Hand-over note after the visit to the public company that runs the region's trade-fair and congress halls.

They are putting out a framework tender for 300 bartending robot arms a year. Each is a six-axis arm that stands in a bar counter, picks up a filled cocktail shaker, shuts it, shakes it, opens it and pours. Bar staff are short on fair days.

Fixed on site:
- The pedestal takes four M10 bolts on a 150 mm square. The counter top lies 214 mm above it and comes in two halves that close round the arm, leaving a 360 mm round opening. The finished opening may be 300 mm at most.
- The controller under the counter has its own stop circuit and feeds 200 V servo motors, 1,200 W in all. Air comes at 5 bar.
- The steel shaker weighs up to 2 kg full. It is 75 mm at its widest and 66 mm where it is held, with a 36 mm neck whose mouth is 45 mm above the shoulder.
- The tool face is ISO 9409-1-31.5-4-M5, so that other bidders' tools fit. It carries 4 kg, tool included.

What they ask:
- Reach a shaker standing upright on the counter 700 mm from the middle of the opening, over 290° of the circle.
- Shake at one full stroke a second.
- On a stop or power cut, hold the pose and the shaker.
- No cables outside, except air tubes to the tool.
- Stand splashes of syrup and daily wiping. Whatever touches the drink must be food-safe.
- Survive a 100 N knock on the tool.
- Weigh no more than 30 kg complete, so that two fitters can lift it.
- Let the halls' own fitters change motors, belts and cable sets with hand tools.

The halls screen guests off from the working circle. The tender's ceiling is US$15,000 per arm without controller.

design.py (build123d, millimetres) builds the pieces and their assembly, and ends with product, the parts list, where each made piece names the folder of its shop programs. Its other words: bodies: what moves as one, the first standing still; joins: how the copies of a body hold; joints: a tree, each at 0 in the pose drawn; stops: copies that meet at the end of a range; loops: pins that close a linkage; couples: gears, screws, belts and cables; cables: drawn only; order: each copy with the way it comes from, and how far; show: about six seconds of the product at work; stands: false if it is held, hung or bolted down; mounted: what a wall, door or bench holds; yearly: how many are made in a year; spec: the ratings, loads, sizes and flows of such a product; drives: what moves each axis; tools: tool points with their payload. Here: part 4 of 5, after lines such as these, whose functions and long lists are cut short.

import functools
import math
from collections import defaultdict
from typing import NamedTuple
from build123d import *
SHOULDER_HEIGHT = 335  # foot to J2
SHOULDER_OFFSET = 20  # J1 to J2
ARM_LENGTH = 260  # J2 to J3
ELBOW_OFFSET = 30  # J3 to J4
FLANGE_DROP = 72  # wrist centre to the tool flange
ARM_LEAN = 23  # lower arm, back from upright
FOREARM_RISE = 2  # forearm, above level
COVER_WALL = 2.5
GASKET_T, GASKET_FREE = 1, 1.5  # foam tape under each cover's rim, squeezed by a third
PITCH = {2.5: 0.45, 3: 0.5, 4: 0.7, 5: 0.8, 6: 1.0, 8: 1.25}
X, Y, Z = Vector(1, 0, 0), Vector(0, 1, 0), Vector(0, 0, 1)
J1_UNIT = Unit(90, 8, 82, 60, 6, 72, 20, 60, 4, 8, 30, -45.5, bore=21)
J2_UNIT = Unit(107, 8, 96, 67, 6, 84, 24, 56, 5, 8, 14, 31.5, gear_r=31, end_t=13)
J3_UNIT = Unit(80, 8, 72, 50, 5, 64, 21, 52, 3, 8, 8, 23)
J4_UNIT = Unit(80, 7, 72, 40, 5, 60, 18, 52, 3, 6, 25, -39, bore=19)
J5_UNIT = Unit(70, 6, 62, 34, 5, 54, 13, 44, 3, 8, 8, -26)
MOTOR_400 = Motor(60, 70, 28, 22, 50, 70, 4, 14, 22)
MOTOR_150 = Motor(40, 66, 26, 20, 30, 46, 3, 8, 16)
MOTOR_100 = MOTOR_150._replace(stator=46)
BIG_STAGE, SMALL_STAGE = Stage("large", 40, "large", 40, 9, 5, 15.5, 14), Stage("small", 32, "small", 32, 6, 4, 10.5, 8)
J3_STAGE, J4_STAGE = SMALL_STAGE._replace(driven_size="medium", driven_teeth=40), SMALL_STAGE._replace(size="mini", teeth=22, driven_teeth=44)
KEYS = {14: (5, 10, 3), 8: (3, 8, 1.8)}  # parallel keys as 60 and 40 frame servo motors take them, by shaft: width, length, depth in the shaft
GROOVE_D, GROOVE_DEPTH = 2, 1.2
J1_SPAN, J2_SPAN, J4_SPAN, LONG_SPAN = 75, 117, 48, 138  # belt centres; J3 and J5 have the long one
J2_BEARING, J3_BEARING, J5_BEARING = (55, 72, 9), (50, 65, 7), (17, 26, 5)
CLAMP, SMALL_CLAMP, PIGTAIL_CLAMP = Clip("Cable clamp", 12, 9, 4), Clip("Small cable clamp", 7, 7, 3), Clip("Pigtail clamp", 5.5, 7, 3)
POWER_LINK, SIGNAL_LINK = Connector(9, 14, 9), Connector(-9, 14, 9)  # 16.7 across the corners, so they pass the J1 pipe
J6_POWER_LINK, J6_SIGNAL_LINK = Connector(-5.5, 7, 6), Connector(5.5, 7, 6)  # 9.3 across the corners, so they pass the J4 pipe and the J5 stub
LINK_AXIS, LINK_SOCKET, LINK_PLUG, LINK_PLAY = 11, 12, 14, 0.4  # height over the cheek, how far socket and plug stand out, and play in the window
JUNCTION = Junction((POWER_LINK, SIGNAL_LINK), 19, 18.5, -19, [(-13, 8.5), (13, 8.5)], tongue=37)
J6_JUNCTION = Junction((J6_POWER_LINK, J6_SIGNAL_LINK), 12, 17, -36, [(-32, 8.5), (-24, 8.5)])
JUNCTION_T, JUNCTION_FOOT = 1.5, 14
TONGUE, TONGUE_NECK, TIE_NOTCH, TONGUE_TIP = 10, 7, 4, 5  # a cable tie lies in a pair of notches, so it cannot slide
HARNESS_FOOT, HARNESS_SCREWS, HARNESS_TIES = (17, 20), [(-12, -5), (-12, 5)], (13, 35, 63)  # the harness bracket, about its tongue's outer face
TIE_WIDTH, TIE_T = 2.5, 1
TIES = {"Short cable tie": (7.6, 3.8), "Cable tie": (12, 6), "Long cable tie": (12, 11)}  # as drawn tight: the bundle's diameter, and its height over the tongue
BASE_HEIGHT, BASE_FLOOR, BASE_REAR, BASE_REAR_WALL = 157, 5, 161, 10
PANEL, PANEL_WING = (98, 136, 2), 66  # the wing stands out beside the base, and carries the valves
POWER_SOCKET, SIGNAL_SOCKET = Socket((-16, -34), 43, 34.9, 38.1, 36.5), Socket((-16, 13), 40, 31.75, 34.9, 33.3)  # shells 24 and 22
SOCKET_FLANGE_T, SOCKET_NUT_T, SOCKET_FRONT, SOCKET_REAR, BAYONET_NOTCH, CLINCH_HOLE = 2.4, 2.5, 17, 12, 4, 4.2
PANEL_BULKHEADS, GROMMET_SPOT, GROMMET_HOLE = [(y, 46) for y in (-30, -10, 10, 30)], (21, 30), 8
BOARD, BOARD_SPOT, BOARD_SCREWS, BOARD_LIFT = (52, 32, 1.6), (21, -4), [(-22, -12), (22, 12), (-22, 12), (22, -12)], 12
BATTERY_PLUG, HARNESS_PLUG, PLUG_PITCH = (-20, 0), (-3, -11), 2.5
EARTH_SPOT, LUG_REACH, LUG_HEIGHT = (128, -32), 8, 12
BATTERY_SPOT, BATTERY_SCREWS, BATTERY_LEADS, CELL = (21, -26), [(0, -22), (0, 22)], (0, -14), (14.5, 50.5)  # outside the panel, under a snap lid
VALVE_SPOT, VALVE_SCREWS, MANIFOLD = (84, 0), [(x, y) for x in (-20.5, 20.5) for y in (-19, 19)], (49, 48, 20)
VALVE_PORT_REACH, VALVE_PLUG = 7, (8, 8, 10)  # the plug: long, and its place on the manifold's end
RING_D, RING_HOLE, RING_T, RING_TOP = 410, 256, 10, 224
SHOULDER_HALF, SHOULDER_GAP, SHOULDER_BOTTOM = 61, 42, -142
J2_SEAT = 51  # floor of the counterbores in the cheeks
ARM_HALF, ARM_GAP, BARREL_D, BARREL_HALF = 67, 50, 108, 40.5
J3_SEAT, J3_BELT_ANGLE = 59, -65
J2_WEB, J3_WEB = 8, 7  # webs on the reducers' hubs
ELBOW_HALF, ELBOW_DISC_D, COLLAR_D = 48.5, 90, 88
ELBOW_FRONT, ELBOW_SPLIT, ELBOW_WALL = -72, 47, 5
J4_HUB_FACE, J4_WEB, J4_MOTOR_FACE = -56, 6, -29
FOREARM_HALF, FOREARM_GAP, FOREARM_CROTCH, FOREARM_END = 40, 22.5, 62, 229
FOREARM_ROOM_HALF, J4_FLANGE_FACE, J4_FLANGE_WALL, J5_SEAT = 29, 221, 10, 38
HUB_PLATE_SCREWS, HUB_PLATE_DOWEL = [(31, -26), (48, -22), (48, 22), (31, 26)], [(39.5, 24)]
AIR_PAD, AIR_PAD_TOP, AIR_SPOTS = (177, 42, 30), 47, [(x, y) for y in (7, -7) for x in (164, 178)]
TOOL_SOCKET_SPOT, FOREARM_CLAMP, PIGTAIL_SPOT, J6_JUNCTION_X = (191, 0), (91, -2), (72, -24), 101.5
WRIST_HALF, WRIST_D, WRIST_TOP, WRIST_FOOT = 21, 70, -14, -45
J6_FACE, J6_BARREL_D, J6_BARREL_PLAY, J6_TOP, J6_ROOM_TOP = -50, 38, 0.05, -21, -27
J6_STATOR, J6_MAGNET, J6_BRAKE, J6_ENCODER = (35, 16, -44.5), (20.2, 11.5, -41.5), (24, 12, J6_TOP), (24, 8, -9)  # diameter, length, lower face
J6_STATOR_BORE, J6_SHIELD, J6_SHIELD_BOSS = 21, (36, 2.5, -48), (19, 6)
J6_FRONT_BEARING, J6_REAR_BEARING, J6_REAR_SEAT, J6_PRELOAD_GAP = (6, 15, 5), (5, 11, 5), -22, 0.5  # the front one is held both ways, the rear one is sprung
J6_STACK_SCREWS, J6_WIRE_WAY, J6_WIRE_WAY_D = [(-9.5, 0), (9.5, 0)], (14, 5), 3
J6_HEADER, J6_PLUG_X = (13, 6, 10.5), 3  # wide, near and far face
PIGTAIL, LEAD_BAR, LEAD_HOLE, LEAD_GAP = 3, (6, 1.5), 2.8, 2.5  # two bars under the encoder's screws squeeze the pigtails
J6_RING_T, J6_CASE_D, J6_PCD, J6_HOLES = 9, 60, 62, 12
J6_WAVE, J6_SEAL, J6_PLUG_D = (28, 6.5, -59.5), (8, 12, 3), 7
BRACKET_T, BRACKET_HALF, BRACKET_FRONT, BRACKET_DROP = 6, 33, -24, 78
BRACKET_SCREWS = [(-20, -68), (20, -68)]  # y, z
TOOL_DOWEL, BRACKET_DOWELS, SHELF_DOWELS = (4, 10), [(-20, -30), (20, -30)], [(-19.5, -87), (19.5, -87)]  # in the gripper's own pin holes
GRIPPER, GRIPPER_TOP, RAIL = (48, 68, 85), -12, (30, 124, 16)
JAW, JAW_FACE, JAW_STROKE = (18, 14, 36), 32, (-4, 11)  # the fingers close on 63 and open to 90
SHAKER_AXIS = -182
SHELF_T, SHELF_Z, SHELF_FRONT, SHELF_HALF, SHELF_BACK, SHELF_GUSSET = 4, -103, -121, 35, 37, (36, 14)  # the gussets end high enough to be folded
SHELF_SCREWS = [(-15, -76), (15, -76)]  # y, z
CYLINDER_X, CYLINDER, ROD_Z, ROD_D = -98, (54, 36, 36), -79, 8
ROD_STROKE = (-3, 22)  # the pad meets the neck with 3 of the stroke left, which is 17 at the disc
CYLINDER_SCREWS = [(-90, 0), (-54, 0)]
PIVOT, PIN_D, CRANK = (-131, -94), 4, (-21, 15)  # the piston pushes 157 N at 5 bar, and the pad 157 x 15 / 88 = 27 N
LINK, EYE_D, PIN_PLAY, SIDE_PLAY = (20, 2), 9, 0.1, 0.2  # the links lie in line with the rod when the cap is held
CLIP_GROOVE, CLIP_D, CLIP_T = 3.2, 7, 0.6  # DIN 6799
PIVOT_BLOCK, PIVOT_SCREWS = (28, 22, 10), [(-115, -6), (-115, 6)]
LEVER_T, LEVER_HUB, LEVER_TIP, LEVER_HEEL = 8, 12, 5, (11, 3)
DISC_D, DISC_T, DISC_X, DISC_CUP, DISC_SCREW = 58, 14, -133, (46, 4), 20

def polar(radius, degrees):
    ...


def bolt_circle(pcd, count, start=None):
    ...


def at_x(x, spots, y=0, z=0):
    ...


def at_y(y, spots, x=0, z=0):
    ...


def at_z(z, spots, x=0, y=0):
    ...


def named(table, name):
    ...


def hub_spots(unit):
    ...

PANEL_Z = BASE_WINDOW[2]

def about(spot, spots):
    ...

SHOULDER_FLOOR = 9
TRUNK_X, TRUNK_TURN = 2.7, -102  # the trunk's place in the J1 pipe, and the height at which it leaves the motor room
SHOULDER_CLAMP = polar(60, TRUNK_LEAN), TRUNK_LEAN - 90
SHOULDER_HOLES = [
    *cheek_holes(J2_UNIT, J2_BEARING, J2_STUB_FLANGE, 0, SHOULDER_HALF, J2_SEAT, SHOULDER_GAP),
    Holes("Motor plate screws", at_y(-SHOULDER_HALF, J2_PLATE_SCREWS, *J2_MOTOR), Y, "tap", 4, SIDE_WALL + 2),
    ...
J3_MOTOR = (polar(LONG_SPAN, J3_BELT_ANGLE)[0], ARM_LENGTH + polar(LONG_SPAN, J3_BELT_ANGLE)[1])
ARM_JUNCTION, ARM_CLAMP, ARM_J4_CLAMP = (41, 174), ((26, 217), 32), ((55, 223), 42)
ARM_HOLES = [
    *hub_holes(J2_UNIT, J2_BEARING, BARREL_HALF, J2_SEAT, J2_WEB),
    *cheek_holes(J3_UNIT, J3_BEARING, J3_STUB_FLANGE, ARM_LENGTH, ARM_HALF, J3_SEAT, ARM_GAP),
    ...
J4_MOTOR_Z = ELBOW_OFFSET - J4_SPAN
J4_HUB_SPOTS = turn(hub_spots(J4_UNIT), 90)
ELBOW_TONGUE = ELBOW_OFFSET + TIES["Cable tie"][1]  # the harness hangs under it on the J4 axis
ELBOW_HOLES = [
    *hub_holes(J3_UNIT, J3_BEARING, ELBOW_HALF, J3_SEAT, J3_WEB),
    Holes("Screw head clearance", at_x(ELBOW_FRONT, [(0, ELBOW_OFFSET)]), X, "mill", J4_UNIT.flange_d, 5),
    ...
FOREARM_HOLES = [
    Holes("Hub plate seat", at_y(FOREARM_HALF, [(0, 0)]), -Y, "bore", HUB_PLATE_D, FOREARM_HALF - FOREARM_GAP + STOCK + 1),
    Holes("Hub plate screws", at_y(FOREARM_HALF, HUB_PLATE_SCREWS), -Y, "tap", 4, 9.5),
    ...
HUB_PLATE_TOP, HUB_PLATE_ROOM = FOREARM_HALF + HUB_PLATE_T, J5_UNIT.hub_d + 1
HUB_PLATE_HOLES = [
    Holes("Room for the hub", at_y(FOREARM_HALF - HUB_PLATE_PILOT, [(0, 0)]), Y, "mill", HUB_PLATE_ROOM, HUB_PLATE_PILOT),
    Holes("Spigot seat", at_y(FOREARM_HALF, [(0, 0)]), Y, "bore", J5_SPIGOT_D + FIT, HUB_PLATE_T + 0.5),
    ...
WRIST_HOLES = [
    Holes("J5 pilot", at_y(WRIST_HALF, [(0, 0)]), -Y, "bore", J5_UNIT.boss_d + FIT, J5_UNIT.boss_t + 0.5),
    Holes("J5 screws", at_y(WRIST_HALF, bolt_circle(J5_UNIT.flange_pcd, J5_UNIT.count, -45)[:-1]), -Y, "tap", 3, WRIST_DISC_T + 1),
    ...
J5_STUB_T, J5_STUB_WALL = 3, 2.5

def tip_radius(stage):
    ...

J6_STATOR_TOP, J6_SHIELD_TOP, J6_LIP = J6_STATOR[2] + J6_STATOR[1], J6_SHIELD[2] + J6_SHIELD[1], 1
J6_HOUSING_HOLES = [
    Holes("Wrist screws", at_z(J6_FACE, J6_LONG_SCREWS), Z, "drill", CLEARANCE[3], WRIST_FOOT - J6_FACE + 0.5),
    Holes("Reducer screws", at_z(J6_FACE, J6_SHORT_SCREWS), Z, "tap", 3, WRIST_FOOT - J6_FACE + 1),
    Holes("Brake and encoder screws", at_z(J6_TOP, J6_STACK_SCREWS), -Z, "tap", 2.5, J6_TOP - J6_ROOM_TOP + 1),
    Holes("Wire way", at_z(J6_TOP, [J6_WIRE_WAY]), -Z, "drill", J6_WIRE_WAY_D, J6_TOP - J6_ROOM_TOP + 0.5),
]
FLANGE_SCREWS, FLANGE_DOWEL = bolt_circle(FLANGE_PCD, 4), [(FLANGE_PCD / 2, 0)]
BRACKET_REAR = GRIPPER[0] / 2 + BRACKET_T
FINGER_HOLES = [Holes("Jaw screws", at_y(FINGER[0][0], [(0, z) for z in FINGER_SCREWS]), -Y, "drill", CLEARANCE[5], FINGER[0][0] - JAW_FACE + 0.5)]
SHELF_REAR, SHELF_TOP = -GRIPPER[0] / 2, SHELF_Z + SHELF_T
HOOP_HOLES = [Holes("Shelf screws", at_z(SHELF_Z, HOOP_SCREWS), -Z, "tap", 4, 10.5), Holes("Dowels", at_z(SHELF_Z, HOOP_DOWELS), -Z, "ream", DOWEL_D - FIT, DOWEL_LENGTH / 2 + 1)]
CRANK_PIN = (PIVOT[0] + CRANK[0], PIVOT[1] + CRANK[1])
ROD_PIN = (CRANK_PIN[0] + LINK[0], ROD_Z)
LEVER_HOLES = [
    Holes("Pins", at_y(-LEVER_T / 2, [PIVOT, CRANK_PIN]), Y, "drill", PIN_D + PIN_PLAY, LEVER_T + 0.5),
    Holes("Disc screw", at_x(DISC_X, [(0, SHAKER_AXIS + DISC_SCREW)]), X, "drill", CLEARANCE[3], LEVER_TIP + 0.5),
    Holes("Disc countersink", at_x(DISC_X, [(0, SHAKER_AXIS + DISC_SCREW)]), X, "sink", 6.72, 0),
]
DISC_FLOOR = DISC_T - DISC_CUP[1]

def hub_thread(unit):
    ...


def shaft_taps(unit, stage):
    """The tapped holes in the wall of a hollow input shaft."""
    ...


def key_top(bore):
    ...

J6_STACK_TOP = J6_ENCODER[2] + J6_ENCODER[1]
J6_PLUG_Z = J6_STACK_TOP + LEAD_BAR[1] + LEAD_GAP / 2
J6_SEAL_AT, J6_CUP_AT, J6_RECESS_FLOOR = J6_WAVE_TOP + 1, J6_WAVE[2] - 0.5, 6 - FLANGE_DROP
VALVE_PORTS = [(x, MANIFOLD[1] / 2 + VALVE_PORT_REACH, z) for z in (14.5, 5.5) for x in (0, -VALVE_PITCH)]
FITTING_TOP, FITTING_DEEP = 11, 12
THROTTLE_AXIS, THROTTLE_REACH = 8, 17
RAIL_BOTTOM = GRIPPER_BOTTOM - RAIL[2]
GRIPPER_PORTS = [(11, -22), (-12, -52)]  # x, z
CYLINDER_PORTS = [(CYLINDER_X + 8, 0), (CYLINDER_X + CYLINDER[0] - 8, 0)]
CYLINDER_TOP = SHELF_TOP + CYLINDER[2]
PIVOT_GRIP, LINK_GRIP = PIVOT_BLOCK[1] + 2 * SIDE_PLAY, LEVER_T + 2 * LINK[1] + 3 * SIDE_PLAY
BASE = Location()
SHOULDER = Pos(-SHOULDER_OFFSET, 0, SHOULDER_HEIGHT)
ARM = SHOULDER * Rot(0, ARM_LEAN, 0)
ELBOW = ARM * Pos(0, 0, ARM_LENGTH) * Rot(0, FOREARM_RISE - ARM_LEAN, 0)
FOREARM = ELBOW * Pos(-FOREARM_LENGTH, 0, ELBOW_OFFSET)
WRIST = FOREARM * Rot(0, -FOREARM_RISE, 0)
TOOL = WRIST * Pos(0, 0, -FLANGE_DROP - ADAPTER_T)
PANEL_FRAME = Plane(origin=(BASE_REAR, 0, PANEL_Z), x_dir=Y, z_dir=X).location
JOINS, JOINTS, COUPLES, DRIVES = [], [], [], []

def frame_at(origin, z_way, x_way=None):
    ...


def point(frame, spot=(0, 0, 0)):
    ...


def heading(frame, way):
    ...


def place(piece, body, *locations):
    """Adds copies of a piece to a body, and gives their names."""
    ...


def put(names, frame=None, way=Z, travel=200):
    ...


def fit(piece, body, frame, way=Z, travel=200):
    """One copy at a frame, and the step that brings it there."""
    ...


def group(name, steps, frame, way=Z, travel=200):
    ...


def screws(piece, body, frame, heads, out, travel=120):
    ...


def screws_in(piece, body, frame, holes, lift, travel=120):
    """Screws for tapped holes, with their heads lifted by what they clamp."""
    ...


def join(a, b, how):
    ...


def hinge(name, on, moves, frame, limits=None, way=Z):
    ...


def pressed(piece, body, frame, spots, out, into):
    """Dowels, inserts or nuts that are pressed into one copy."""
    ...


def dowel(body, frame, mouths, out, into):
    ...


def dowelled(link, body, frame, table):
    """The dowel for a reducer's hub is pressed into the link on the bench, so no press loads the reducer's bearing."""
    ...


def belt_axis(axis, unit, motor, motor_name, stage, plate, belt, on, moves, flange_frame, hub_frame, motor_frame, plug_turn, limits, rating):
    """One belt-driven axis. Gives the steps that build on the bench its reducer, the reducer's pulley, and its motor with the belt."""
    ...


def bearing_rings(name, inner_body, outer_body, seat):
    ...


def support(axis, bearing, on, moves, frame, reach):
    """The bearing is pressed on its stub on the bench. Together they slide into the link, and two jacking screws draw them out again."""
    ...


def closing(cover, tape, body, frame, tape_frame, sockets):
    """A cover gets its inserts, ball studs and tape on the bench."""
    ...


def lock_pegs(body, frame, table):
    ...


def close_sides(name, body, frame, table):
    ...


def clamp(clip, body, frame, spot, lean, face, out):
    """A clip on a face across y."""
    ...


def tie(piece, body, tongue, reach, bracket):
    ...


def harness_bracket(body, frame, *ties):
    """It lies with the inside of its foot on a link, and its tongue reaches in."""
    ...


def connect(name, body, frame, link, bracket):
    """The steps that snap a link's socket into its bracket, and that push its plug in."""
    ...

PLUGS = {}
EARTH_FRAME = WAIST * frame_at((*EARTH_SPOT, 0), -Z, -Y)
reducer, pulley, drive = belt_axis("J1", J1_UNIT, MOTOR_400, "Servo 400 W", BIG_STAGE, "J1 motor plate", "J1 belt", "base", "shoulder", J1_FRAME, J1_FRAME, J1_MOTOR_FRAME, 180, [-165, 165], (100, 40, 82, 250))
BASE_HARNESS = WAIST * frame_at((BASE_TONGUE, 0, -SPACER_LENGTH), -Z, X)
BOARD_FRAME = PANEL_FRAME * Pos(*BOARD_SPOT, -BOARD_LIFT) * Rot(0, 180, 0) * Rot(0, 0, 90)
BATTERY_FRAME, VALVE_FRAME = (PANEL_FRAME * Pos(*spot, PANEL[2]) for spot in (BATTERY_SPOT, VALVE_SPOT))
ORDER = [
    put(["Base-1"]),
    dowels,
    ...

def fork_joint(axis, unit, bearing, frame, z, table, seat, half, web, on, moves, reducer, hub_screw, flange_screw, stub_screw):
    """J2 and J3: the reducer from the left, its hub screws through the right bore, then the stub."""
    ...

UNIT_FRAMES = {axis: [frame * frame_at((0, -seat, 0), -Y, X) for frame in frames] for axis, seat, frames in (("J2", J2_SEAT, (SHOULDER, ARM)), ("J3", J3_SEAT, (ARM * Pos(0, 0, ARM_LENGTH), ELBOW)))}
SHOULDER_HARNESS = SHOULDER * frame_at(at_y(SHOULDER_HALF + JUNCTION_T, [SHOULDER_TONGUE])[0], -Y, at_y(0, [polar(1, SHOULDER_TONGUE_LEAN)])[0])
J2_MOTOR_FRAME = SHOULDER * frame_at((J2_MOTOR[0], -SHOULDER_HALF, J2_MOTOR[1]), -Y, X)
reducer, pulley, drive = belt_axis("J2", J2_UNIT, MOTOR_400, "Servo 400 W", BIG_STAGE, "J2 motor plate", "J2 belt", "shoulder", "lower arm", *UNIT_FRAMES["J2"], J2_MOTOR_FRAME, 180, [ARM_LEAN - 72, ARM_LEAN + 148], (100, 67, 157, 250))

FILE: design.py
ORDER += [
    *group("lower arm", dowelled("Lower arm-1", "lower arm", ARM, named(ARM_HOLES, "Hub dowel")), BASE),
    *fork_joint("J2", J2_UNIT, J2_BEARING, SHOULDER, 0, SHOULDER_HOLES, J2_SEAT, BARREL_HALF, J2_WEB, "shoulder", "lower arm", reducer + pulley, "Screw M5x20", "Screw M5x16", "Screw M4x12"),
    *group("J2 motor", drive, J2_MOTOR_FRAME),
    screws_in("Screw M4x12", "shoulder", SHOULDER, *named(SHOULDER_HOLES, "Motor plate screws"), BIG_STAGE.plate_t),
    # J2's leads are plugged in, and the trunk is led on through the J2 stub and out of the lower arm's window.
    *harness_bracket("shoulder", SHOULDER_HARNESS, ("Short cable tie", HARNESS_TIES[1])),
    *clamp(CLAMP, "shoulder", SHOULDER, *SHOULDER_CLAMP, SHOULDER_HALF, Y),
    *close_sides("Shoulder", "shoulder", SHOULDER, SHOULDER_HOLES),
    {"put": place("Counter ring", "base", Pos(0, 0, RING_TOP - RING_T)), "path": [[0, 0, 120], [30, 0, 60], [35, 0, 40], [0, 0, 250]]},
]

# J3
J3_MOTOR_FRAME = ARM * frame_at((J3_MOTOR[0], -ARM_HALF, J3_MOTOR[1]), -Y, X) * Rot(0, 0, J3_BELT_ANGLE + 180)
JUNCTION_FRAME = ARM * frame_at((ARM_JUNCTION[0], ARM_HALF, ARM_JUNCTION[1]), Y, X)
J3_FOLD = ARM_LEAN - FOREARM_RISE
sockets, arm_plugs = zip(*(connect(name, "lower arm", JUNCTION_FRAME, link, "Junction bracket-1") for name, link in zip(("Power", "Signal"), JUNCTION.links)))
reducer, pulley, drive = belt_axis("J3", J3_UNIT, MOTOR_150, "Servo 150 W", J3_STAGE, "Small motor plate", "J3 belt", "lower arm", "elbow", *UNIT_FRAMES["J3"], J3_MOTOR_FRAME, -90, [-110 - J3_FOLD, 70 - J3_FOLD], (100, 31, 70, 250))
ORDER += [
    *group("elbow housing", dowelled("Elbow housing-1", "elbow", ELBOW, named(ELBOW_HOLES, "Hub dowel") + named(ELBOW_HOLES, "J4 hub dowel")), BASE),
    *fork_joint("J3", J3_UNIT, J3_BEARING, ARM, ARM_LENGTH, ARM_HOLES, J3_SEAT, ELBOW_HALF, J3_WEB, "lower arm", "elbow", reducer + pulley, "Screw M3x12", "Screw M3x16", "Screw M3x10"),
    *group("J3 motor", drive, J3_MOTOR_FRAME),
    screws_in("Button screw M3x10", "lower arm", ARM, *named(ARM_HOLES, "Motor plate screws"), SMALL_STAGE.plate_t),
    fit("Junction bracket", "lower arm", JUNCTION_FRAME),
    screws("Button screw M3x6", "lower arm", JUNCTION_FRAME, at_z(JUNCTION_T, JUNCTION.screws), Z),
    *sockets,
    tie("Cable tie", "lower arm", JUNCTION_FRAME * frame_at((0, 0, JUNCTION_T), Y, Z), JUNCTION.tongue, "Junction bracket-1"),
]

# J4, J5 and J6: wrist and forearm are built on the bench.
J4_FRAME = FOREARM * frame_at((J4_FLANGE_FACE + J4_UNIT.flange_t, 0, 0), -X, Z)
J4_MOTOR_FRAME = ELBOW * frame_at((J4_MOTOR_FACE, 0, J4_MOTOR_Z), -X, Z)
J5_FRAME = FOREARM * frame_at((0, WRIST_HALF + J5_UNIT.flange_t, 0), -Y, X)
J5_MOTOR_FRAME = FOREARM * frame_at((LONG_SPAN, J5_SEAT, 0), Y, -X)
J5_STUB_FRAME = FOREARM * frame_at((0, -FOREARM_HALF, 0), -Y, X)
J6_JUNCTION_FRAME = FOREARM * frame_at((J6_JUNCTION_X, -FOREARM_HALF, 0), -Y, X)
ELBOW_HARNESS = ELBOW * frame_at((ELBOW_SPLIT + JUNCTION_T, 0, ELBOW_TONGUE), -X, -Z)
J5_BEND = 90 + FOREARM_RISE
j4_reducer, j4_pulley, j4_drive = belt_axis("J4", J4_UNIT, MOTOR_100, "Servo 100 W", J4_STAGE, "Small motor plate", "J4 belt", "elbow", "forearm", J4_FRAME, J4_FRAME, J4_MOTOR_FRAME, 0, [-160, 160], (50, 11.5, 34, 320))
j5_flange = J5_FRAME * Rot(0, 0, FOREARM_RISE + 180 / J5_UNIT.count)
reducer, pulley, drive = belt_axis("J5", J5_UNIT, MOTOR_100, "Servo 100 W", SMALL_STAGE, "Small motor plate", "Long belt", "forearm", "wrist", j5_flange, J5_FRAME, J5_MOTOR_FRAME, 180, [-120 - J5_BEND, 120 - J5_BEND], (80, 10, 30, 320))

# The J6 cartridge. The shaft's tip enters the housing's top, where a sleeve guides it, before the magnets reach the stator.
j6_motor = place("J6 stator", "wrist", WRIST) + place("J6 magnet ring", "J6 rotor", WRIST)
j6_unit = place("J6 reducer case", "wrist", WRIST) + place("J6 output flange", "tool", WRIST) + place("J6 wave generator", "J6 rotor", WRIST) + place("J6 input seal", "wrist", WRIST)
rear = bearing_rings("J6 rear bearing", "J6 rotor", "wrist", WRIST * Pos(0, 0, J6_REAR_SEAT - J6_PRELOAD_GAP - J6_REAR_BEARING[2]))
front = bearing_rings("J6 front bearing", "J6 rotor", "wrist", WRIST * Pos(0, 0, J6_SHIELD[2]))
cartridge = [
    put(place("J6 motor housing", "wrist", WRIST)),
    put(j6_motor[:1], WRIST, -Z),
    fit("J6 wave washer", "wrist", WRIST * Pos(0, 0, J6_REAR_SEAT - J6_PRELOAD_GAP), -Z),
    *group("J6 rotor", [put(place("J6 rotor shaft", "J6 rotor", WRIST)), put(j6_motor[1:], WRIST, -Z), put(rear, WRIST)], WRIST, -Z),
    *group("J6 end shield", [put(place("J6 end shield", "wrist", WRIST)), put(front, WRIST, -Z)], WRIST, -Z),
    put(j6_unit, WRIST, -Z),
    screws_in("Screw M3x14", "wrist", WRIST, *named(J6_HOUSING_HOLES, "Reducer screws"), J6_RING_T),
    screws("Button screw M3x8", "J6 rotor", WRIST, [(0, 0, J6_WAVE[2])], -Z),
    fit("J6 flange plug", "tool", WRIST * Pos(0, 0, J6_RECESS_FLOOR), -Z),
    put(place("J6 brake coil", "wrist", WRIST) + place("J6 brake disc", "J6 rotor", WRIST), WRIST),
    put(place("J6 encoder head", "wrist", WRIST) + place("J6 encoder disc", "J6 rotor", WRIST), WRIST),
    fit("J6 lead bar", "wrist", WRIST * Pos(0, 0, J6_STACK_TOP)),
    put(place("Lead spacer", "wrist", *(WRIST * Pos(spot) for spot in at_z(J6_PLUG_Z - LEAD_GAP / 2, J6_STACK_SCREWS))), WRIST),
    fit("J6 lead bar", "wrist", WRIST * Pos(0, 0, J6_PLUG_Z + LEAD_GAP / 2)),  # over the two pigtails, which are plugged into the header first
    screws("Screw M2.5x30", "wrist", WRIST, at_z(J6_PLUG_Z + LEAD_GAP / 2 + LEAD_BAR[1], J6_STACK_SCREWS), Z),
]
for a, b, how in ((j6_motor[0], "J6 motor housing-1", "glue"), (j6_motor[1], "J6 rotor shaft-1", "glue"), (rear[0], "J6 rotor shaft-1", "press"), (front[1], "J6 end shield-1", "press"),
                  ("J6 end shield-1", "J6 motor housing-1", "press"), ("J6 encoder disc-1", "J6 rotor shaft-1", "glue"), ("J6 flange plug-1", j6_unit[1], "press"), ("Cable bush-1", "J5 stub-1", "press")):
    join(a, b, how)
wrist = [
    put(["Wrist body-1"]),
    *group("J6 cartridge", cartridge, WRIST, -Z),  # its pigtails go ahead of it and out through the ear; the J5 stub is later slid over them
    screws_in("Screw M3x20", "wrist", WRIST, *named(WRIST_HOLES, "J6 screws"), J6_RING_T + WRIST_FOOT - J6_FACE),
]
hinge("J6", "wrist", "tool", WRIST * Pos(0, 0, -FLANGE_DROP), [-400, 400])  # the arm's own range; while this gripper's tubes are fitted, the controller's limit is set to 120 each way
hinge("J6 rotor", "wrist", "J6 rotor", WRIST * Pos(0, 0, J6_STATOR[2]))
COUPLES.append({"follows": "J6 rotor", "drive": "J6", "ratio": -80, "between": [j6_unit[2], j6_unit[1]], "unit": True})
DRIVES.append({"joint": "J6", "by": j6_motor, "rated": 5, "peak": 11, "speed": 420, "brake": True})

forearm = [
    put(["Forearm-1"]),
    *group("J4 reducer", j4_reducer + j4_pulley, FOREARM, X),
    screws_in("Screw M3x16", "forearm", FOREARM, *named(FOREARM_HOLES, "J4 screws"), J4_UNIT.flange_t),
    *group("wrist", wrist, WRIST, -Z),
    *group("J5 reducer", reducer + pulley[:1], FOREARM, Y),
    screws_in("Screw M3x16", "wrist", WRIST, *named(WRIST_HOLES, "J5 screws"), J5_UNIT.flange_t),
    dowel("forearm", FOREARM, at_y(FOREARM_HALF, HUB_PLATE_DOWEL), Y, "Forearm-1"),
    *group("hub plate", dowelled(*place("Hub plate", "forearm", FOREARM), "forearm", FOREARM, named(HUB_PLATE_HOLES, "Hub dowel")), FOREARM, Y),
    screws("Countersunk screw M3x10", "forearm", FOREARM, at_y(HUB_PLATE_TOP, hub_spots(J5_UNIT)), Y),
    screws("Button screw M4x12", "forearm", FOREARM, at_y(HUB_PLATE_TOP, HUB_PLATE_SCREWS), Y),
    *pulley[1:],
    *support("J5", J5_BEARING, "forearm", "wrist", J5_STUB_FRAME, FOREARM_HALF - WRIST_HALF),
    screws_in("Screw M3x10", "forearm", FOREARM, *named(FOREARM_HOLES, "Stub screws"), J5_STUB_T),
    fit("Cable bush", "forearm", J5_STUB_FRAME * Pos(0, 0, J5_STUB_T)),
    *group("J5 motor", drive, J5_MOTOR_FRAME),
    screws_in("Button screw M3x10", "forearm", FOREARM, *named(FOREARM_HOLES, "Motor plate screws"), SMALL_STAGE.plate_t),
    screws("Air bulkhead", "forearm", FOREARM, at_z(AIR_PAD_TOP, AIR_SPOTS), Z),
    screws("Tool socket", "forearm", FOREARM, at_z(AIR_PAD_TOP, [TOOL_SOCKET_SPOT]), Z),
    *clamp(PIGTAIL_CLAMP, "forearm", FOREARM, PIGTAIL_SPOT, 90, -FOREARM_HALF, -Y),
]
ORDER += [
    *group("forearm", forearm, FOREARM, -X),
    screws("Screw M3x12", "elbow", ELBOW, at_x(J4_HUB_FACE + J4_WEB, J4_HUB_SPOTS, z=ELBOW_OFFSET), X),
    *group("J4 motor", j4_drive, ELBOW, X),
    screws_in("Button screw M3x10", "elbow", ELBOW, *named(ELBOW_HOLES, "Motor plate screws"), J4_STAGE.plate_t),
    # The upper harness comes made up and tested too. Its slim ends go in at the J3 stub, and on through the J4 pipe with the air lines.
    # It is plugged in, laid with J3 and J4 in mid-travel, and clamped; only then do the covers go on.
    *arm_plugs,
    *clamp(CLAMP, "lower arm", ARM, *ARM_CLAMP, ARM_HALF, Y),
    *clamp(SMALL_CLAMP, "lower arm", ARM, *ARM_J4_CLAMP, ARM_HALF, Y),
    *harness_bracket("elbow", ELBOW_HARNESS, ("Cable tie", HARNESS_TIES[2]), ("Short cable tie", HARNESS_TIES[0])),
    *clamp(CLAMP, "forearm", FOREARM, FOREARM_CLAMP, 0, FOREARM_ROOM_HALF, -Y),
    fit("J6 link bracket", "forearm", J6_JUNCTION_FRAME),
    screws("Button screw M3x8", "forearm", J6_JUNCTION_FRAME, at_z(JUNCTION_T, J6_JUNCTION.screws), Z),
    *[step for name, link in zip(("J6 power", "J6 signal"), J6_JUNCTION.links) for step in connect(name, "forearm", J6_JUNCTION_FRAME, link, "J6 link bracket-1")],
    *close_sides("Arm", "lower arm", ARM, ARM_HOLES),
    *close_sides("Forearm", "forearm", FOREARM, FOREARM_HOLES),
    *[screws_in("Button screw M3x10", "forearm", FOREARM, holes, GASKET_T + COVER_WALL) for holes in named(FOREARM_HOLES, "Cover screws")],
    *closing("Elbow cover", "Elbow cover tape", "elbow", ELBOW, ELBOW, *named(ELBOW_HOLES, "Peg sockets")),
    *lock_pegs("elbow", ELBOW, ELBOW_HOLES),
]

# The gripper
THROTTLES = [TOOL * frame_at((x, -GRIPPER[1] / 2, z), -Y, way) for (x, z), way in zip(GRIPPER_PORTS, ((-2, 0, -1), -X))]
THROTTLES += [TOOL * frame_at((x, y, CYLINDER_TOP), Z, way) for (x, y), way in zip(CYLINDER_PORTS, ((1, -2, 0), (0, -1, 0)))]


def throttles(frames):
    return [put([place(f"Throttle {part}", "tool", frame)[0] for part in ("stem", "elbow", "collar")], frame) for frame in frames]


def pinned(piece, body, spot, grip):
    """A clevis pin from the left, and its clip from above."""
    head = TOOL * frame_at((spot[0], -grip / 2, spot[1]), -Y, -Z)
    pin, clip = fit(piece, body, head), fit("E-clip", body, head * Pos(0, 0, -grip - CLIP_T), -X, 30)
    join(clip, pin, "snap")
    return [pin, clip]


JAW_FRAMES = {"right jaw": TOOL, "left jaw": TOOL * Rot(0, 0, 180)}
DISC_FRAME = TOOL * frame_at((DISC_X, 0, SHAKER_AXIS), X, Z)
gripper = [put(place("Gripper body", "tool", TOOL) + [place("Gripper jaw", body, frame)[0] for body, frame in JAW_FRAMES.items()]), *throttles(THROTTLES[:2])]
for side, spots in ((1, BRACKET_DOWELS), (-1, SHELF_DOWELS)):
    gripper.append(pressed("Dowel 4x10", "tool", TOOL, at_x(side * (GRIPPER[0] / 2 - TOOL_DOWEL[1] + SHELF_T), spots), X * side, "Gripper body-1"))
for body, frame in JAW_FRAMES.items():
    gripper += [fit("Finger", body, frame, Y), screws("Screw M5x16", body, frame, FINGER_HOLES[0].mouths, Y)]
lever = [
    put(place("Cap lever", "lever", TOOL)),
    fit("Cap disc", "lever", DISC_FRAME),
    screws("Countersunk screw M3x10", "lever", TOOL, LEVER_HOLES[1].mouths, -X),
    fit("Cap pad", "lever", DISC_FRAME * Pos(0, 0, DISC_FLOOR), Z, 30),
]
join("Cap pad-1", "Cap disc-1", "snap")
cap_holder = [
    put(place("Shelf", "tool", TOOL)),
    *group("hoop", [put(place("Hoop", "tool", TOOL)), dowel("tool", TOOL, HOOP_HOLES[1].mouths, Z, "Hoop-1")], TOOL, -Z),
    screws_in("Screw M4x12", "tool", TOOL, HOOP_HOLES[0], SHELF_T),
    fit("Pivot block", "tool", TOOL),
    screws("Button screw M4x10", "tool", TOOL, at_z(SHELF_Z, PIVOT_SCREWS), -Z),
    *group("lever", lever, TOOL, -X),
    *pinned("Pivot pin", "tool", PIVOT, PIVOT_GRIP),
]
cylinder = [
    put(place("Cylinder body", "tool", TOOL) + place("Cylinder rod", "rod", TOOL), TOOL),
    screws("Button screw M4x10", "tool", TOOL, at_z(SHELF_Z, CYLINDER_SCREWS), -Z),
    *[fit("Cap link", "links", TOOL * frame_at((CRANK_PIN[0], side * (LEVER_T + SIDE_PLAY) / 2, CRANK_PIN[1]), Y * side, X)) for side in (-1, 1)],
    *pinned("Link pin", "links", CRANK_PIN, LINK_GRIP),
    *pinned("Link pin", "links", ROD_PIN, LINK_GRIP),
    *throttles(THROTTLES[2:]),
]
adapter = [put(place("Tool adapter", "tool", TOOL)), pressed("Dowel 5x20", "tool", TOOL, at_z(-5, FLANGE_DOWEL), Z, "Tool adapter-1")]  # the pin goes into the flange's 5 H7 hole with the adapter
ORDER += [
    *group("adapter", adapter, TOOL, -Z),
    fit("Gripper bracket", "tool", TOOL, -Z),
    screws("Button screw M5x20", "tool", TOOL, at_z(-BRACKET_T, FLANGE_SCREWS), -Z),
    *group("gripper", gripper, TOOL, -X),
    screws("Screw M6x16", "tool", TOOL, at_x(BRACKET_REAR, BRACKET_SCREWS), X),
    *group("cap holder", cap_holder, TOOL, -X),
    screws("Screw M6x12", "tool", TOOL, at_x(SHELF_REAR - SHELF_T, SHELF_SCREWS), -X),
    *cylinder,
]
for body, frame in JAW_FRAMES.items():
    JOINTS.append({"name": body, "type": "slide", "on": "tool", "moves": body, "at": point(frame, (0, JAW_FACE, RAIL_BOTTOM + RAIL[2] / 2)), "axis": heading(frame, Y), "range": list(JAW_STROKE)})
JOINTS.append({"name": "cap rod", "type": "slide", "on": "tool", "moves": "rod", "at": point(TOOL, (CYLINDER_X, 0, ROD_Z)), "axis": heading(TOOL, X), "range": list(ROD_STROKE)})
hinge("cap lever", "tool", "lever", TOOL * Pos(PIVOT[0], 0, PIVOT[1]), [-12, 64], Y)
hinge("cap links", "rod", "links", TOOL * Pos(ROD_PIN[0], 0, ROD_PIN[1]), [-13, 33], Y)
COUPLES.append({"follows": "left jaw", "drive": "right jaw", "ratio": 1, "between": ["Gripper jaw-2", "Gripper jaw-1"], "unit": True})
DRIVES.append({"joint": "right jaw", "by": ["Gripper body-1", "Gripper jaw-1"], "rated": 250, "peak": 300, "speed": 100})
DRIVES.append({"joint": "cap rod", "by": ["Cylinder body-1", "Cylinder rod-1"], "rated": 130, "peak": 157, "speed": 100})

# ================================================================ cables and air lines
def via(body, frame, *spots):
    return [(body, (frame * Pos(spot)).position) for spot in map(Vector, spots)]


def lay(corners, radius, offset=(0, 0, 0)):
    """Straights and bends through corners (body, point). One cable of a bundle runs at an offset from them."""
    offset, ways = Vector(offset), [(b - a).normalized() for (_, a), (_, b) in zip(corners, corners[1:])]
    run = [(corners[0][0], corners[0][1] + offset, ways[0])]
    for (body, spot), before, after, bend in zip(corners[1:], ways, ways[1:], radius if isinstance(radius, list) else [radius] * len(ways)):
        angle = before.get_angle(after)
        reach = bend * math.tan(math.radians(angle) / 2)
        run.append((body, spot - before * reach + offset, before))
        offset = offset.rotate(Axis((0, 0, 0), before.cross(after)), angle)
        run.append((body, spot + after * reach + offset, after))
    return run + [(corners[-1][0], corners[-1][1] + offset, ways[-1])]


def go_on(run, ahead, corners, radius):
    """Carries a run straight ahead, and then through more corners."""
    body, spot, way = run[-1]
    return run + lay([(body, spot), (corners[0][0], spot + way * ahead), *corners], radius)[1:]


def back(run):
    return [(body, spot, -way) for body, spot, way in run[::-1]]


def plug(axis, which, lead):
    body, case, spots = PLUGS[axis]
    return via(body, case, spots[which] + X * lead, spots[which])


def cable(d, finish, run):
    CABLES.append({"d": d, "finish": finish, "through": [[body, point(BASE, spot), heading(BASE, way)] for body, spot, way in run]})


# Every line that crosses a joint is greased loose ETFE cores in a braided sleeve, laid with the joint in mid-travel, and held on both sides of it:
#   J1  base tie to shoulder clamp (J2's leads: to their own tie)    J2  shoulder clamp to junction tie    J3  arm clamps to elbow ties
#   J4  elbow tie to forearm clamp                                   J5  pigtail clamp to the bars on the J6 cartridge
CABLES = []
POWER, SIGNAL, WRIST_LEAD, AIR = "#e06a1a rubber", "#55585e rubber", "#d8d8d4 rubber", "#e4ecf2 plastic"
POWER_PLUG, ENCODER_PLUG = 0, 1
SOCKET_BACK, PIGTAIL_LANE = BASE_REAR - SOCKET_REAR, -FOREARM_HALF - 10
SHOULDER_LANE, ARM_LANE, FOREARM_LANE = SHOULDER_HALF + CLAMP.height, ARM_HALF + CLAMP.height, FOREARM_ROOM_HALF - CLAMP.height
J1_LANE, LOOP_LANE, LANE_START = 35.5, 43, 112  # beside the J1 motor
MOTOR_LEAD, SENSE_LEAD, AIR_LINE = 4.5, 3, 3.2  # six cores of 0.25 or 0.08 mm2 in a screen; the air tubes inside the arm
J1_PIPE_TOP, FITTING_FOOT = SHOULDER_HEIGHT + SHOULDER_BOTTOM + SHOULDER_FLOOR, AIR_PAD_TOP - FITTING_DEEP
# Places in the two bundles, which are 12.4 across where they are not squeezed.
TRUNK = dict(zip(("power", "signal", 3, 2, 1, 0), [(-1.1, -2.5), (3.7, 0.5), (2.2, 4), (-0.2, 2.2), (-3, 3.5), (-4.5, 1)]))
UPPER = dict(zip(("J5 power", "J5 signal", "J6 power", "J6 signal", "tool", 0, 1, 2, 3), [(3.1, -2.4), (0.1, -4.7), (3.8, 1.8), (1.5, 4.4), (0, 0), (-2.8, -3.6), (-4.5, -0.9), (-4, 2.2), (-1.6, 4.3)]))


def socket(side, y, z, lead):
    """A contact of the power socket (side -1) or the signal socket (side 1)."""
    u, v = (POWER_SOCKET if side < 0 else SIGNAL_SOCKET).spot
    return via("base", BASE, *[(SOCKET_BACK - ahead, u + y, PANEL_Z + v + z) for ahead in (0, lead)])


def junction(link, x, z, side, lead):
    """The way into a contact of a link's socket (side -1), or of its plug (side 1)."""
    body, frame = ("lower arm", JUNCTION_FRAME) if link in JUNCTION.links else ("forearm", J6_JUNCTION_FRAME)
    return via(body, frame, *[(link.x + x, LINK_SOCKET + ahead if side < 0 else -LINK_PLUG - ahead, LINK_AXIS + z) for ahead in (lead, 0)])


def through_clip(body, frame, spot, lean, y, *ahead):
    """Points along a clip's loop."""
    return via(body, frame, *at_y(y, about(spot, [polar(reach, lean + 90) for reach in ahead])))


def from_base_tie():
    height = TIES["Long cable tie"][1]
    return via("base", BASE_HARNESS, (height, 0, HARNESS_TIES[2] + TONGUE_TIP), (height, 0, 50)) + via("base", BASE, (TRUNK_X, 0, 124))


def trunk(offset):
    """From the tie in the base, up the J1 pipe, under the right shoulder cover and through the J2 stub, to the tie on the junction bracket."""
    x = SHOULDER_OFFSET + TRUNK_X
    corners = from_base_tie() + via("shoulder", SHOULDER, (x, 0, TRUNK_TURN), (x, SHOULDER_LANE, TRUNK_TURN), (0, SHOULDER_LANE, 0)) + via("lower arm", ARM, (0, -2, 0), (13, 2, 48), (38, 20, 98))
    height = JUNCTION_T + TIES["Cable tie"][1]
    return lay(corners + via("lower arm", JUNCTION_FRAME, (0, JUNCTION.tongue + 22, height), (0, JUNCTION.tongue - TIE_WIDTH / 2, height)), 25, (*offset, 0))


def from_panel(start, side, height, low, run, radius):
    """Past the J1 motor and round a service loop on the floor, up to where a run begins."""
    corners = via("base", BASE, (-22, side * 57, low), (42, side * J1_LANE, low + 4), (LANE_START + 8 * (side > 0), side * J1_LANE, height))
    return back(go_on(back(run), run[0][1].Z - low, corners + start[::-1], radius))


def upper(offset):
    """From the clamp under the right arm cover, through the J3 stub, the elbow's tie and the J4 pipe, and under the J5 motor to the forearm's clamp."""
    (spot, lean), (x, z) = ARM_CLAMP, FOREARM_CLAMP
    corners = through_clip("lower arm", ARM, spot, lean, ARM_LANE, -CLAMP.wide / 2, 45) + via("elbow", ELBOW, (10, 0, ELBOW_OFFSET))
    corners += via("forearm", FOREARM, (196, 0, 0), (168, 0, -27), (x, FOREARM_LANE, -26), (x, FOREARM_LANE, z + CLAMP.wide / 2))
    across_clip = at_y(offset[1], [polar(offset[0], lean)])[0]
    return lay(corners, 18, (ARM * Pos(across_clip)).position - ARM.position)


def from_link(link, x, z, ahead, lead, run, radius):
    return back(go_on(back(run), ahead, junction(link, x, z, 1, lead), radius))


def over_the_top(run, level, corners, radius):
    """From the forearm's clamp up to a level, and on."""
    return go_on(run, level - FOREARM_CLAMP[1] - CLAMP.wide / 2, corners, radius)


# In the base, every line that leaves the panel has a loop, so the panel comes out far enough for a hand to reach behind it.
for which, d, side, contact, finish in ((POWER_PLUG, 5, -1, (-14, 3), POWER), (ENCODER_PLUG, 3.5, 1, (8, -8), SIGNAL)):
    (_, turn_in), end = plug("J1", which, 25)
    loop = via("base", BASE, (LANE_START + 8, side * LOOP_LANE, 56), (45, side * LOOP_LANE, 56), (45, side * LOOP_LANE, turn_in.Z), (turn_in.X, side * LOOP_LANE, turn_in.Z), turn_in)
    cable(d, finish, lay(socket(side, *contact, 12) + loop + [end], 3.06 * d))
cable(2.5, "#9ab62c rubber", lay(socket(-1, -8, 12, 10) + via("base", BASE, (128, -LOOP_LANE, 84), (60, -LOOP_LANE, 84), (60, -LOOP_LANE, 104)) + via("base", EARTH_FRAME, (LUG_REACH, 0, 53), (LUG_REACH, 0, LUG_HEIGHT)), 8))

# On the panel: the encoder battery, the valves' lead, and their four tubes to the bulkheads.
for side, finish in ((1, "red rubber"), (-1, "black rubber")):
    cell = via("base", BATTERY_FRAME * Pos(BATTERY_LEADS[0] + side * PLUG_PITCH / 2, BATTERY_LEADS[1]), (0, 0, 0), (0, 0, -32))
    cable(1.2, finish, lay(cell + via("base", BOARD_FRAME * Pos(BATTERY_PLUG[0], BATTERY_PLUG[1] + side * PLUG_PITCH / 2), (0, 0, 18), (0, 0, BOARD[2])), 5))
cable(3, SIGNAL, lay(via("base", BOARD_FRAME * Pos(*HARNESS_PLUG), (0, 0, BOARD[2]), (0, 0, 12)) + socket(1, 3, -11, 13)[::-1], 9.5))
corners = via("base", PANEL_FRAME * Pos(*GROMMET_SPOT), (0, 0, -SOCKET_REAR - 11), (0, 0, 16)) + via("base", VALVE_FRAME, *[(-MANIFOLD[0] / 2 - VALVE_PLUG[0] - ahead, *VALVE_PLUG[1:]) for ahead in (10, 0)])
cable(3, SIGNAL, lay(socket(1, 5, 11, 11) + corners, 9.5))
for (x, y, z), spot, rise, out in zip(VALVE_PORTS, PANEL_BULKHEADS, (36, 30, 24, 18), (44, 37, 30, 23)):
    corners = via("base", VALVE_FRAME, (x, y, z), (x, y + rise, z)) + via("base", PANEL_FRAME, *[(*spot, PANEL[2] + FITTING_TOP + ahead) for ahead in (out, 0)])
    cable(4, AIR, lay(corners, 12.4))

# Up the J1 pipe, which is 45 % full: J2's leads, and the two trunk lines to the links in the lower arm.
for which, d, side, contact, height, offset, lift, finish in ((POWER_PLUG, 5, -1, (-5, 4), 54, (-8.4, -1.8), 2.4, POWER), (ENCODER_PLUG, 3.5, 1, (0, -3), 52, (-7.6, 2.5), 6, SIGNAL)):
    run = lay(from_base_tie() + via("shoulder", BASE, (TRUNK_X, 0, J1_PIPE_TOP - 2)), 25, (*offset, 0))
    corners = via("shoulder", SHOULDER_HARNESS, (lift, 0, HARNESS_TIES[1] + 18), (lift, 0, 16)) + plug("J2", which, 2 * d)
    cable(d, finish, go_on(from_panel(socket(side, *contact, 15), side, height, 30, run, 3.1 * d), 4 * d - 4, corners, 3.1 * d))
for line, d, side, contact, link, x, finish in (("power", 7, -1, (-5, -8), POWER_LINK, -3, POWER), ("signal", 5, 1, (-8, -5), SIGNAL_LINK, 3, SIGNAL)):
    run = from_panel(socket(side, *contact, 15), side, 42, 14, trunk(TRUNK[line]), 3.03 * d)
    cable(d, finish, go_on(run, 6, junction(link, x, 0, -1, 6), 3.1 * d))

# J3's cores leave the trunks behind the sockets. The plugs lead on to J4 and, through the J4 pipe, which is 38 % full, to J5, the tool socket and J6's links.
cable(MOTOR_LEAD, POWER, lay(junction(POWER_LINK, 4.5, 0, -1, 17)[::-1] + via("lower arm", ARM, (89, 75, 142)) + plug("J3", POWER_PLUG, 17), 13.6))
cable(SENSE_LEAD, SIGNAL, lay(junction(SIGNAL_LINK, -3, 2, -1, 28)[::-1] + via("lower arm", ARM, (40, 53, 134), (92, 55, 153)) + plug("J3", ENCODER_PLUG, 20), 9.2))
for which, d, link, z, lead, rise, lift, finish in ((POWER_PLUG, MOTOR_LEAD, POWER_LINK, 2, 8, 1.4, 2.3, POWER), (ENCODER_PLUG, SENSE_LEAD, SIGNAL_LINK, 2, 5.5, -2.1, 6, SIGNAL)):
    corners = junction(link, 4.5, z, 1, lead)[::-1] + through_clip("lower arm", ARM, *ARM_J4_CLAMP, ARM_HALF + SMALL_CLAMP.height + rise, -14, 56 + rise) + via("elbow", ELBOW, (14, 36, 3 + 1.2 * rise))
    corners += via("elbow", ELBOW_HARNESS, (lift, 0, HARNESS_TIES[0] + 15), (lift, 0, -3))
    cable(d, finish, lay(corners + plug("J4", which, 6), 3.05 * d))
for which, line, d, link, contact, y, level, lead, finish in ((POWER_PLUG, "J5 power", MOTOR_LEAD, POWER_LINK, (0.5, -2), -17, 24, 16, POWER), (ENCODER_PLUG, "J5 signal", SENSE_LEAD, SIGNAL_LINK, (3, -2), -12, 29, 24, SIGNAL)):
    run = from_link(link, *contact, 5, 8, upper(UPPER[line]), 3.05 * d)
    cable(d, finish, over_the_top(run, level, via("forearm", FOREARM, (130, y, level), (LONG_SPAN + MOTOR_100.frame / 2 + lead, y, level)) + plug("J5", which, lead), 3.05 * d))
run = from_link(SIGNAL_LINK, 0, 2, 4, 6, upper(UPPER["tool"]), 9.2)
cable(SENSE_LEAD, SIGNAL, over_the_top(run, 31, via("forearm", FOREARM, (140, 0, 28), (*TOOL_SOCKET_SPOT, 24), (*TOOL_SOCKET_SPOT, FITTING_FOOT)), 9.2))
for line, d, link, contact, j6_link, level in (("J6 power", 4, POWER_LINK, (-4, -2), J6_POWER_LINK, 15), ("J6 signal", SENSE_LEAD, SIGNAL_LINK, (-3, -2), J6_SIGNAL_LINK, 13)):
    run = from_link(link, *contact, 5, 7, upper(UPPER[line]), 3.05 * d)
    cable(d, WRIST_LEAD, over_the_top(run, level, junction(j6_link, 0, 0, -1, 16), 3.05 * d))

# J6's pigtails run out through the J5 stub into a loose coil under the left cover, which winds up and lets out like a clock spring as J5 turns.
PIGTAIL_COIL = at_y(PIGTAIL_LANE, [(0, 0), (0, -22), (26, -22), (26, 28), (-29, 28), (-29, -30)])

for link, side in ((J6_POWER_LINK, 1), (J6_SIGNAL_LINK, -1)):
    start = via("wrist", WRIST, *[(side * J6_PLUG_X, y, J6_PLUG_Z) for y in (J6_HEADER[1], -LEAD_BAR[0])])
    corners = via("forearm", FOREARM, (0, -FOREARM_HALF + 5, 0), *PIGTAIL_COIL, (36, PIGTAIL_LANE, -28))
    corners += through_clip("forearm", FOREARM, PIGTAIL_SPOT, 90, -FOREARM_HALF - PIGTAIL_CLAMP.height, 12, -PIGTAIL_CLAMP.wide / 2)
    coil = lay(corners, [11, 10.5, 11, 24, 26, 24, 20, 20], (0, 0, side * (PIGTAIL_CLAMP.bore - PIGTAIL + 0.3) / 2))
    cable(PIGTAIL, WRIST_LEAD, lay(start, 0) + go_on(coil, 3, junction(link, 0, 0, 1, 10), 9.2))

# In the J6 cartridge, the stator's and the brake's wires run up to the header.
(x, y), header, middle = J6_WIRE_WAY, J6_HEADER[0] / 2, sum(J6_HEADER[1:]) / 2
cable(1.4, WRIST_LEAD, lay(via("wrist", WRIST, (x, y, J6_STATOR_TOP), (x, y, J6_PLUG_Z - 1), (header, middle, J6_PLUG_Z - 1)), 4.3))
cable(1.2, WRIST_LEAD, lay(via("wrist", WRIST, (J6_BRAKE[0] / 2, 0, -15), (18, 0, -15), (18, y, J6_PLUG_Z + 2), (header, middle, J6_PLUG_Z + 2)), 4))

# Four air lines run from the panel's bulkheads to those on the forearm: height in the base, place beside the links, bulkhead on the forearm.
AIR_LINES = [(62, (19.5, 73), 2), (66, (16, 73), 0), (70, (16, 77), 1), (74, (19.5, 77), 3)]
for k, ((y, z), (height, lane, which)) in enumerate(zip(PANEL_BULKHEADS, AIR_LINES)):
    back_face, (end_x, end_y) = BASE_REAR + PANEL[2] - FITTING_DEEP, AIR_SPOTS[which]
    start = via("base", BASE, (back_face, y, PANEL_Z + z), (back_face - 22, y, PANEL_Z + z), (LANE_START + 8, J1_LANE - 16 + y / 3, height + 34))
    run = go_on(from_panel(start, 1, height, height - 24, trunk(TRUNK[k]), 10), 6, via("lower arm", ARM, (*lane, 162), (*lane, ARM_JUNCTION[1])), 10)
    run += back(go_on(back(upper(UPPER[k])), 7, via("lower arm", ARM, (*lane, 186), (*lane, ARM_JUNCTION[1])), 10))[1:]
    level = 25 if end_x < 170 else 21.8
    cable(AIR_LINE, AIR, over_the_top(run, level, via("forearm", FOREARM, (140, end_y, level), (end_x, end_y, level), (end_x, end_y, FITTING_FOOT)), 10))

# Outside, the four tubes loop over the forearm, through their tie and down to the throttles.
TUBE_LOOP = via("forearm", FOREARM, (171, 0, 88), (172, 3, 131), (16, -62, 62), (-44, -68, -25), (-56, -67, -47))
TUBE_BENDS = [26, 150, 100]
for which, offset, throttle, ahead in ((0, (-2.05, 2.05), 2, 16), (1, (2.05, 2.05), 3, 28), (2, (-2.05, -2.05), 0, 16), (3, (2.05, -2.05), 1, 40)):
    run = [("forearm", via("forearm", FOREARM, (*AIR_SPOTS[which], AIR_PAD_TOP + FITTING_TOP))[0][1], Vector(heading(FOREARM, Z)))] + lay(TUBE_LOOP, TUBE_BENDS, (*offset, 0))
    cable(4, AIR, go_on(run, ahead, via("tool", THROTTLES[throttle], (THROTTLE_REACH + 15, 0, THROTTLE_AXIS), (THROTTLE_REACH, 0, THROTTLE_AXIS)), 12.6))
TIE = lay(TUBE_LOOP, TUBE_BENDS)[-2]
ORDER.append({"put": place("Tube tie", "forearm", frame_at(TIE[1], TIE[2], TIE[2].cross(Y))), "in_place": "tied"})


# ================================================================ parts list
# Screws are class 12.9, button and countersunk heads 10.9; all are thread-locked, those in the covers by a nylon patch.
# The machined faces of the waist plate, the connector panel and the J6 cartridge are put together with liquid gasket.
SCREWS = {f"{name} M{size}": f"{standard} M{size}" for name, standard, sizes in (
    ("Screw", "ISO4762", ("2.5x30", "3x10", "3x12", "3x14", "3x16", "3x20", "3x25", "4x12", "4x16", "4x30", "4x40", "5x16", "5x20", "6x12", "6x16")),
    ("Button screw", "ISO7380", ("3x6", "3x8", "3x10", "4x10", "4x12", "5x20")),
    ("Countersunk screw", "ISO10642", ("3x6", "3x10", "6x16")),
    ("Set screw", "ISO4026", ("3x3", "3x8")),
) for size in sizes}
GREY, WHITE, BARE = "#7d7f83 paint", "#f1f1ee paint", "aluminium"


def made(material, finish, **more):
    return {"material": material, "finish": finish, **more}


def bought(name, finish, material, grams, threads=()):
    return {"bought": name, "finish": finish, "material": material, "grams": grams, **({"threads": list(threads)} if threads else {})}


def threads(d, mouths, way, depth, male=False):
    return [{"male": male, "d": d, "pitch": PITCH[d], "from": list(Vector(mouth)), "to": list(Vector(mouth) + way * depth)} for mouth in mouths]


PIECES = {
    "Base": made("aluminium A356", GREY),
    "Shoulder": made("aluminium A356", GREY),
    "Lower arm": made("aluminium A356", GREY),
    **{name: made("aluminium A356", WHITE) for name in ("Elbow housing", "Forearm", "Wrist body")},
    **{f"{link} cover {side}": made("PC-ABS", "#f1f1ee plastic") for link in ("Shoulder", "Arm", "Forearm") for side in ("left", "right")},
    "Elbow cover": made("PC-ABS", "#f1f1ee plastic"),
    **{name: made("aluminium 6061-T6", BARE) for name in ("Waist plate", "Hub plate", "J1 motor plate", "J2 motor plate", "Small motor plate", "J1 pulley", "J4 pulley", "Gripper bracket", "Finger", "Hoop", "Pivot block", "Cap lever", "Cap disc")},
    "Waist skirt": made("aluminium 3003-H14", GREY),
    **{name: made("stainless steel 304", "steel") for name in ("Cap link", "J6 lead bar")},
    "Shelf": made("aluminium 5052-H32", BARE),
    "Tool adapter": made("aluminium 6061-T6", "black anodised"),
    **{name: made("steel C45", "blackened steel") for name in ("J2 stub", "J3 stub", "J5 stub", "Stop block")},
    "J6 motor housing": made("aluminium 6061-T6", WHITE),
    "J6 end shield": made("aluminium 6061-T6", BARE),
    "Cap pad": made("silicone", "#d8dad6 rubber"),
    "J6 rotor shaft": made("steel C45", "steel"),
    **{name: made("acetal (POM)", "white plastic") for name in ("J1 cable pipe", "J4 cable pipe")},
    **{name: made("steel DC01", "zinc steel") for name in ("Connector panel", "Junction bracket", "J6 link bracket", "Harness bracket")},
    "Backup board": made("FR4", "green plastic"),
    "Counter ring": made("acrylic", "black plastic"),
}
for name, entry in PIECES.items():
    entry["folder"] = name.lower().replace(" ", "_")
PIECES |= {name: {"bought": standard} for name, standard in SCREWS.items()}
for size in ("3x14", "3x20", "5x16", "6x16"):  # those on the wrist and the gripper are bright, with a zinc flake coat
    PIECES[f"Screw M{size}"]["finish"] = "zinc steel"
PIECES |= {f"Dowel {size}": {"bought": f"ISO2338 {size}"} for size in ("3x8", "4x10", "5x16", "5x20")}
PIECES |= {"E-clip": {"bought": "DIN6799 3.2"}, "Washer M4": {"bought": "ISO7089 M4"}, "Insert M3": {"bought": "INSERT M3x4"}, "Clinch nut M3": {"bought": "CLINCH M3"}, "Thin nut M8": {"bought": "ISO4035 M8"}}
UNITS = {
    "J1": (J1_UNIT, BIG_STAGE, "hollow strain wave reducer size 20, bore 21, 100:1, rated 40 Nm, peak 82, rare shock at least 95, with crossed-roller bearing and seals", (400, 350, 220)),
    "J2": (J2_UNIT, BIG_STAGE, "strain wave reducer size 25, 100:1, rated 67 Nm, peak 157, with crossed-roller bearing and seals", (560, 700, 240)),
    "J3": (J3_UNIT, J3_STAGE, "high-torque strain wave reducer size 17, 100:1, rated 31 Nm, peak 70, rare shock at least 95, with crossed-roller bearing and seals", (330, 320, 95)),
    "J4": (J4_UNIT, J4_STAGE, "hollow strain wave reducer size 17, bore 19, 50:1, rated 16 Nm, peak 34, rare shock at least 45, with crossed-roller bearing and seals", (290, 250, 130)),
    "J5": (J5_UNIT, SMALL_STAGE, "high-torque strain wave reducer size 14, 80:1, rated 10 Nm, peak 30, rare shock at least 45, with crossed-roller bearing and seals", (200, 160, 60)),
}
for axis, (unit, stage, name, grams) in UNITS.items():
    taps = [thread for mouth, way in shaft_taps(unit, stage) for thread in threads(3, [mouth], -way, (unit.shaft_d - unit.bore) / 2)]
    PIECES[f"{axis} flexspline"] = bought(name, "steel", "steel", grams[0])
    PIECES[f"{axis} circular spline"] = bought(name, "blackened steel", "steel", grams[1], threads(unit.screw, at_z(-unit.hub_t, hub_spots(unit)), Z, hub_thread(unit)))
    PIECES[f"{axis} wave generator"] = bought(name, "steel", "steel", grams[2], taps)
MOTORS = {
    "Servo 400 W": (MOTOR_400, "AC servo motor 200 V 400 W 1.27 Nm, 60 frame, tapped flange, short shaft with keyway, 24 V brake and 17-bit absolute encoder", (850, 300, 380, 70)),
    "Servo 150 W": (MOTOR_150, "AC servo motor 200 V 150 W 0.48 Nm, 40 frame, tapped flange, short shaft with keyway, 24 V brake and 17-bit absolute encoder", (390, 130, 190, 40)),
    "Servo 100 W": (MOTOR_100, "AC servo motor 200 V 100 W 0.32 Nm, 40 frame, tapped flange, short shaft with keyway, 24 V brake and 17-bit absolute encoder", (280, 95, 190, 40)),
}
for servo, (motor, name, grams) in MOTORS.items():
    PIECES[f"{servo} stator"] = bought(name, "black paint", "steel", grams[0], threads(motor.screw, at_z(0, bolt_circle(motor.pcd, 4)), -Z, 2 * motor.screw + 1))
    PIECES[f"{servo} rotor"] = bought(name, "steel", "steel", grams[1])
    PIECES[f"{servo} brake"] = bought(name, BARE, "steel", grams[2])
    PIECES[f"{servo} encoder"] = bought(name, "#b02a22 plastic", "PBT-GF30", grams[3])
for kind, stage, grams in (("flanged", BIG_STAGE, 29), ("flanged", J4_STAGE, 7), ("flanged", SMALL_STAGE, 15), ("plain", BIG_STAGE, 25), ("plain", J3_STAGE.driven, 21), ("plain", SMALL_STAGE, 13)):
    start = key_top(stage.bore) + 0.2
    thread = threads(3, [(start, 0, 0)], X, tip_radius(stage) - GROOVE_DEPTH - start)
    PIECES[f"{'Plain pulley' if kind == 'plain' else 'Pulley'} {stage.size}"] = bought(f"{kind} timing pulley 3M, {stage.teeth} teeth, bore {stage.bore} H7 with keyway", BARE, "aluminium", grams, thread)
for wide, long, _ in KEYS.values():
    PIECES[f"Key {wide}"] = bought(f"round-ended parallel key {wide} x {wide} x {long}", "steel", "steel", round(wide * wide * long * 0.007, 1))
for link, long in (("Shoulder", 600), ("Arm", 595), ("Forearm", 610), ("Elbow", 370)):
    PIECES[f"{link} cover tape"] = bought(f"self-adhesive closed-cell EPDM foam tape {COVER_WALL} x {GASKET_FREE}, {long} long", "#e4e4e0 rubber", "foam", 0.4)
BELTS = {"J1 belt": (BIG_STAGE, J1_SPAN), "J2 belt": (BIG_STAGE, J2_SPAN), "J3 belt": (J3_STAGE, LONG_SPAN), "J4 belt": (J4_STAGE, J4_SPAN), "Long belt": (SMALL_STAGE, LONG_SPAN)}
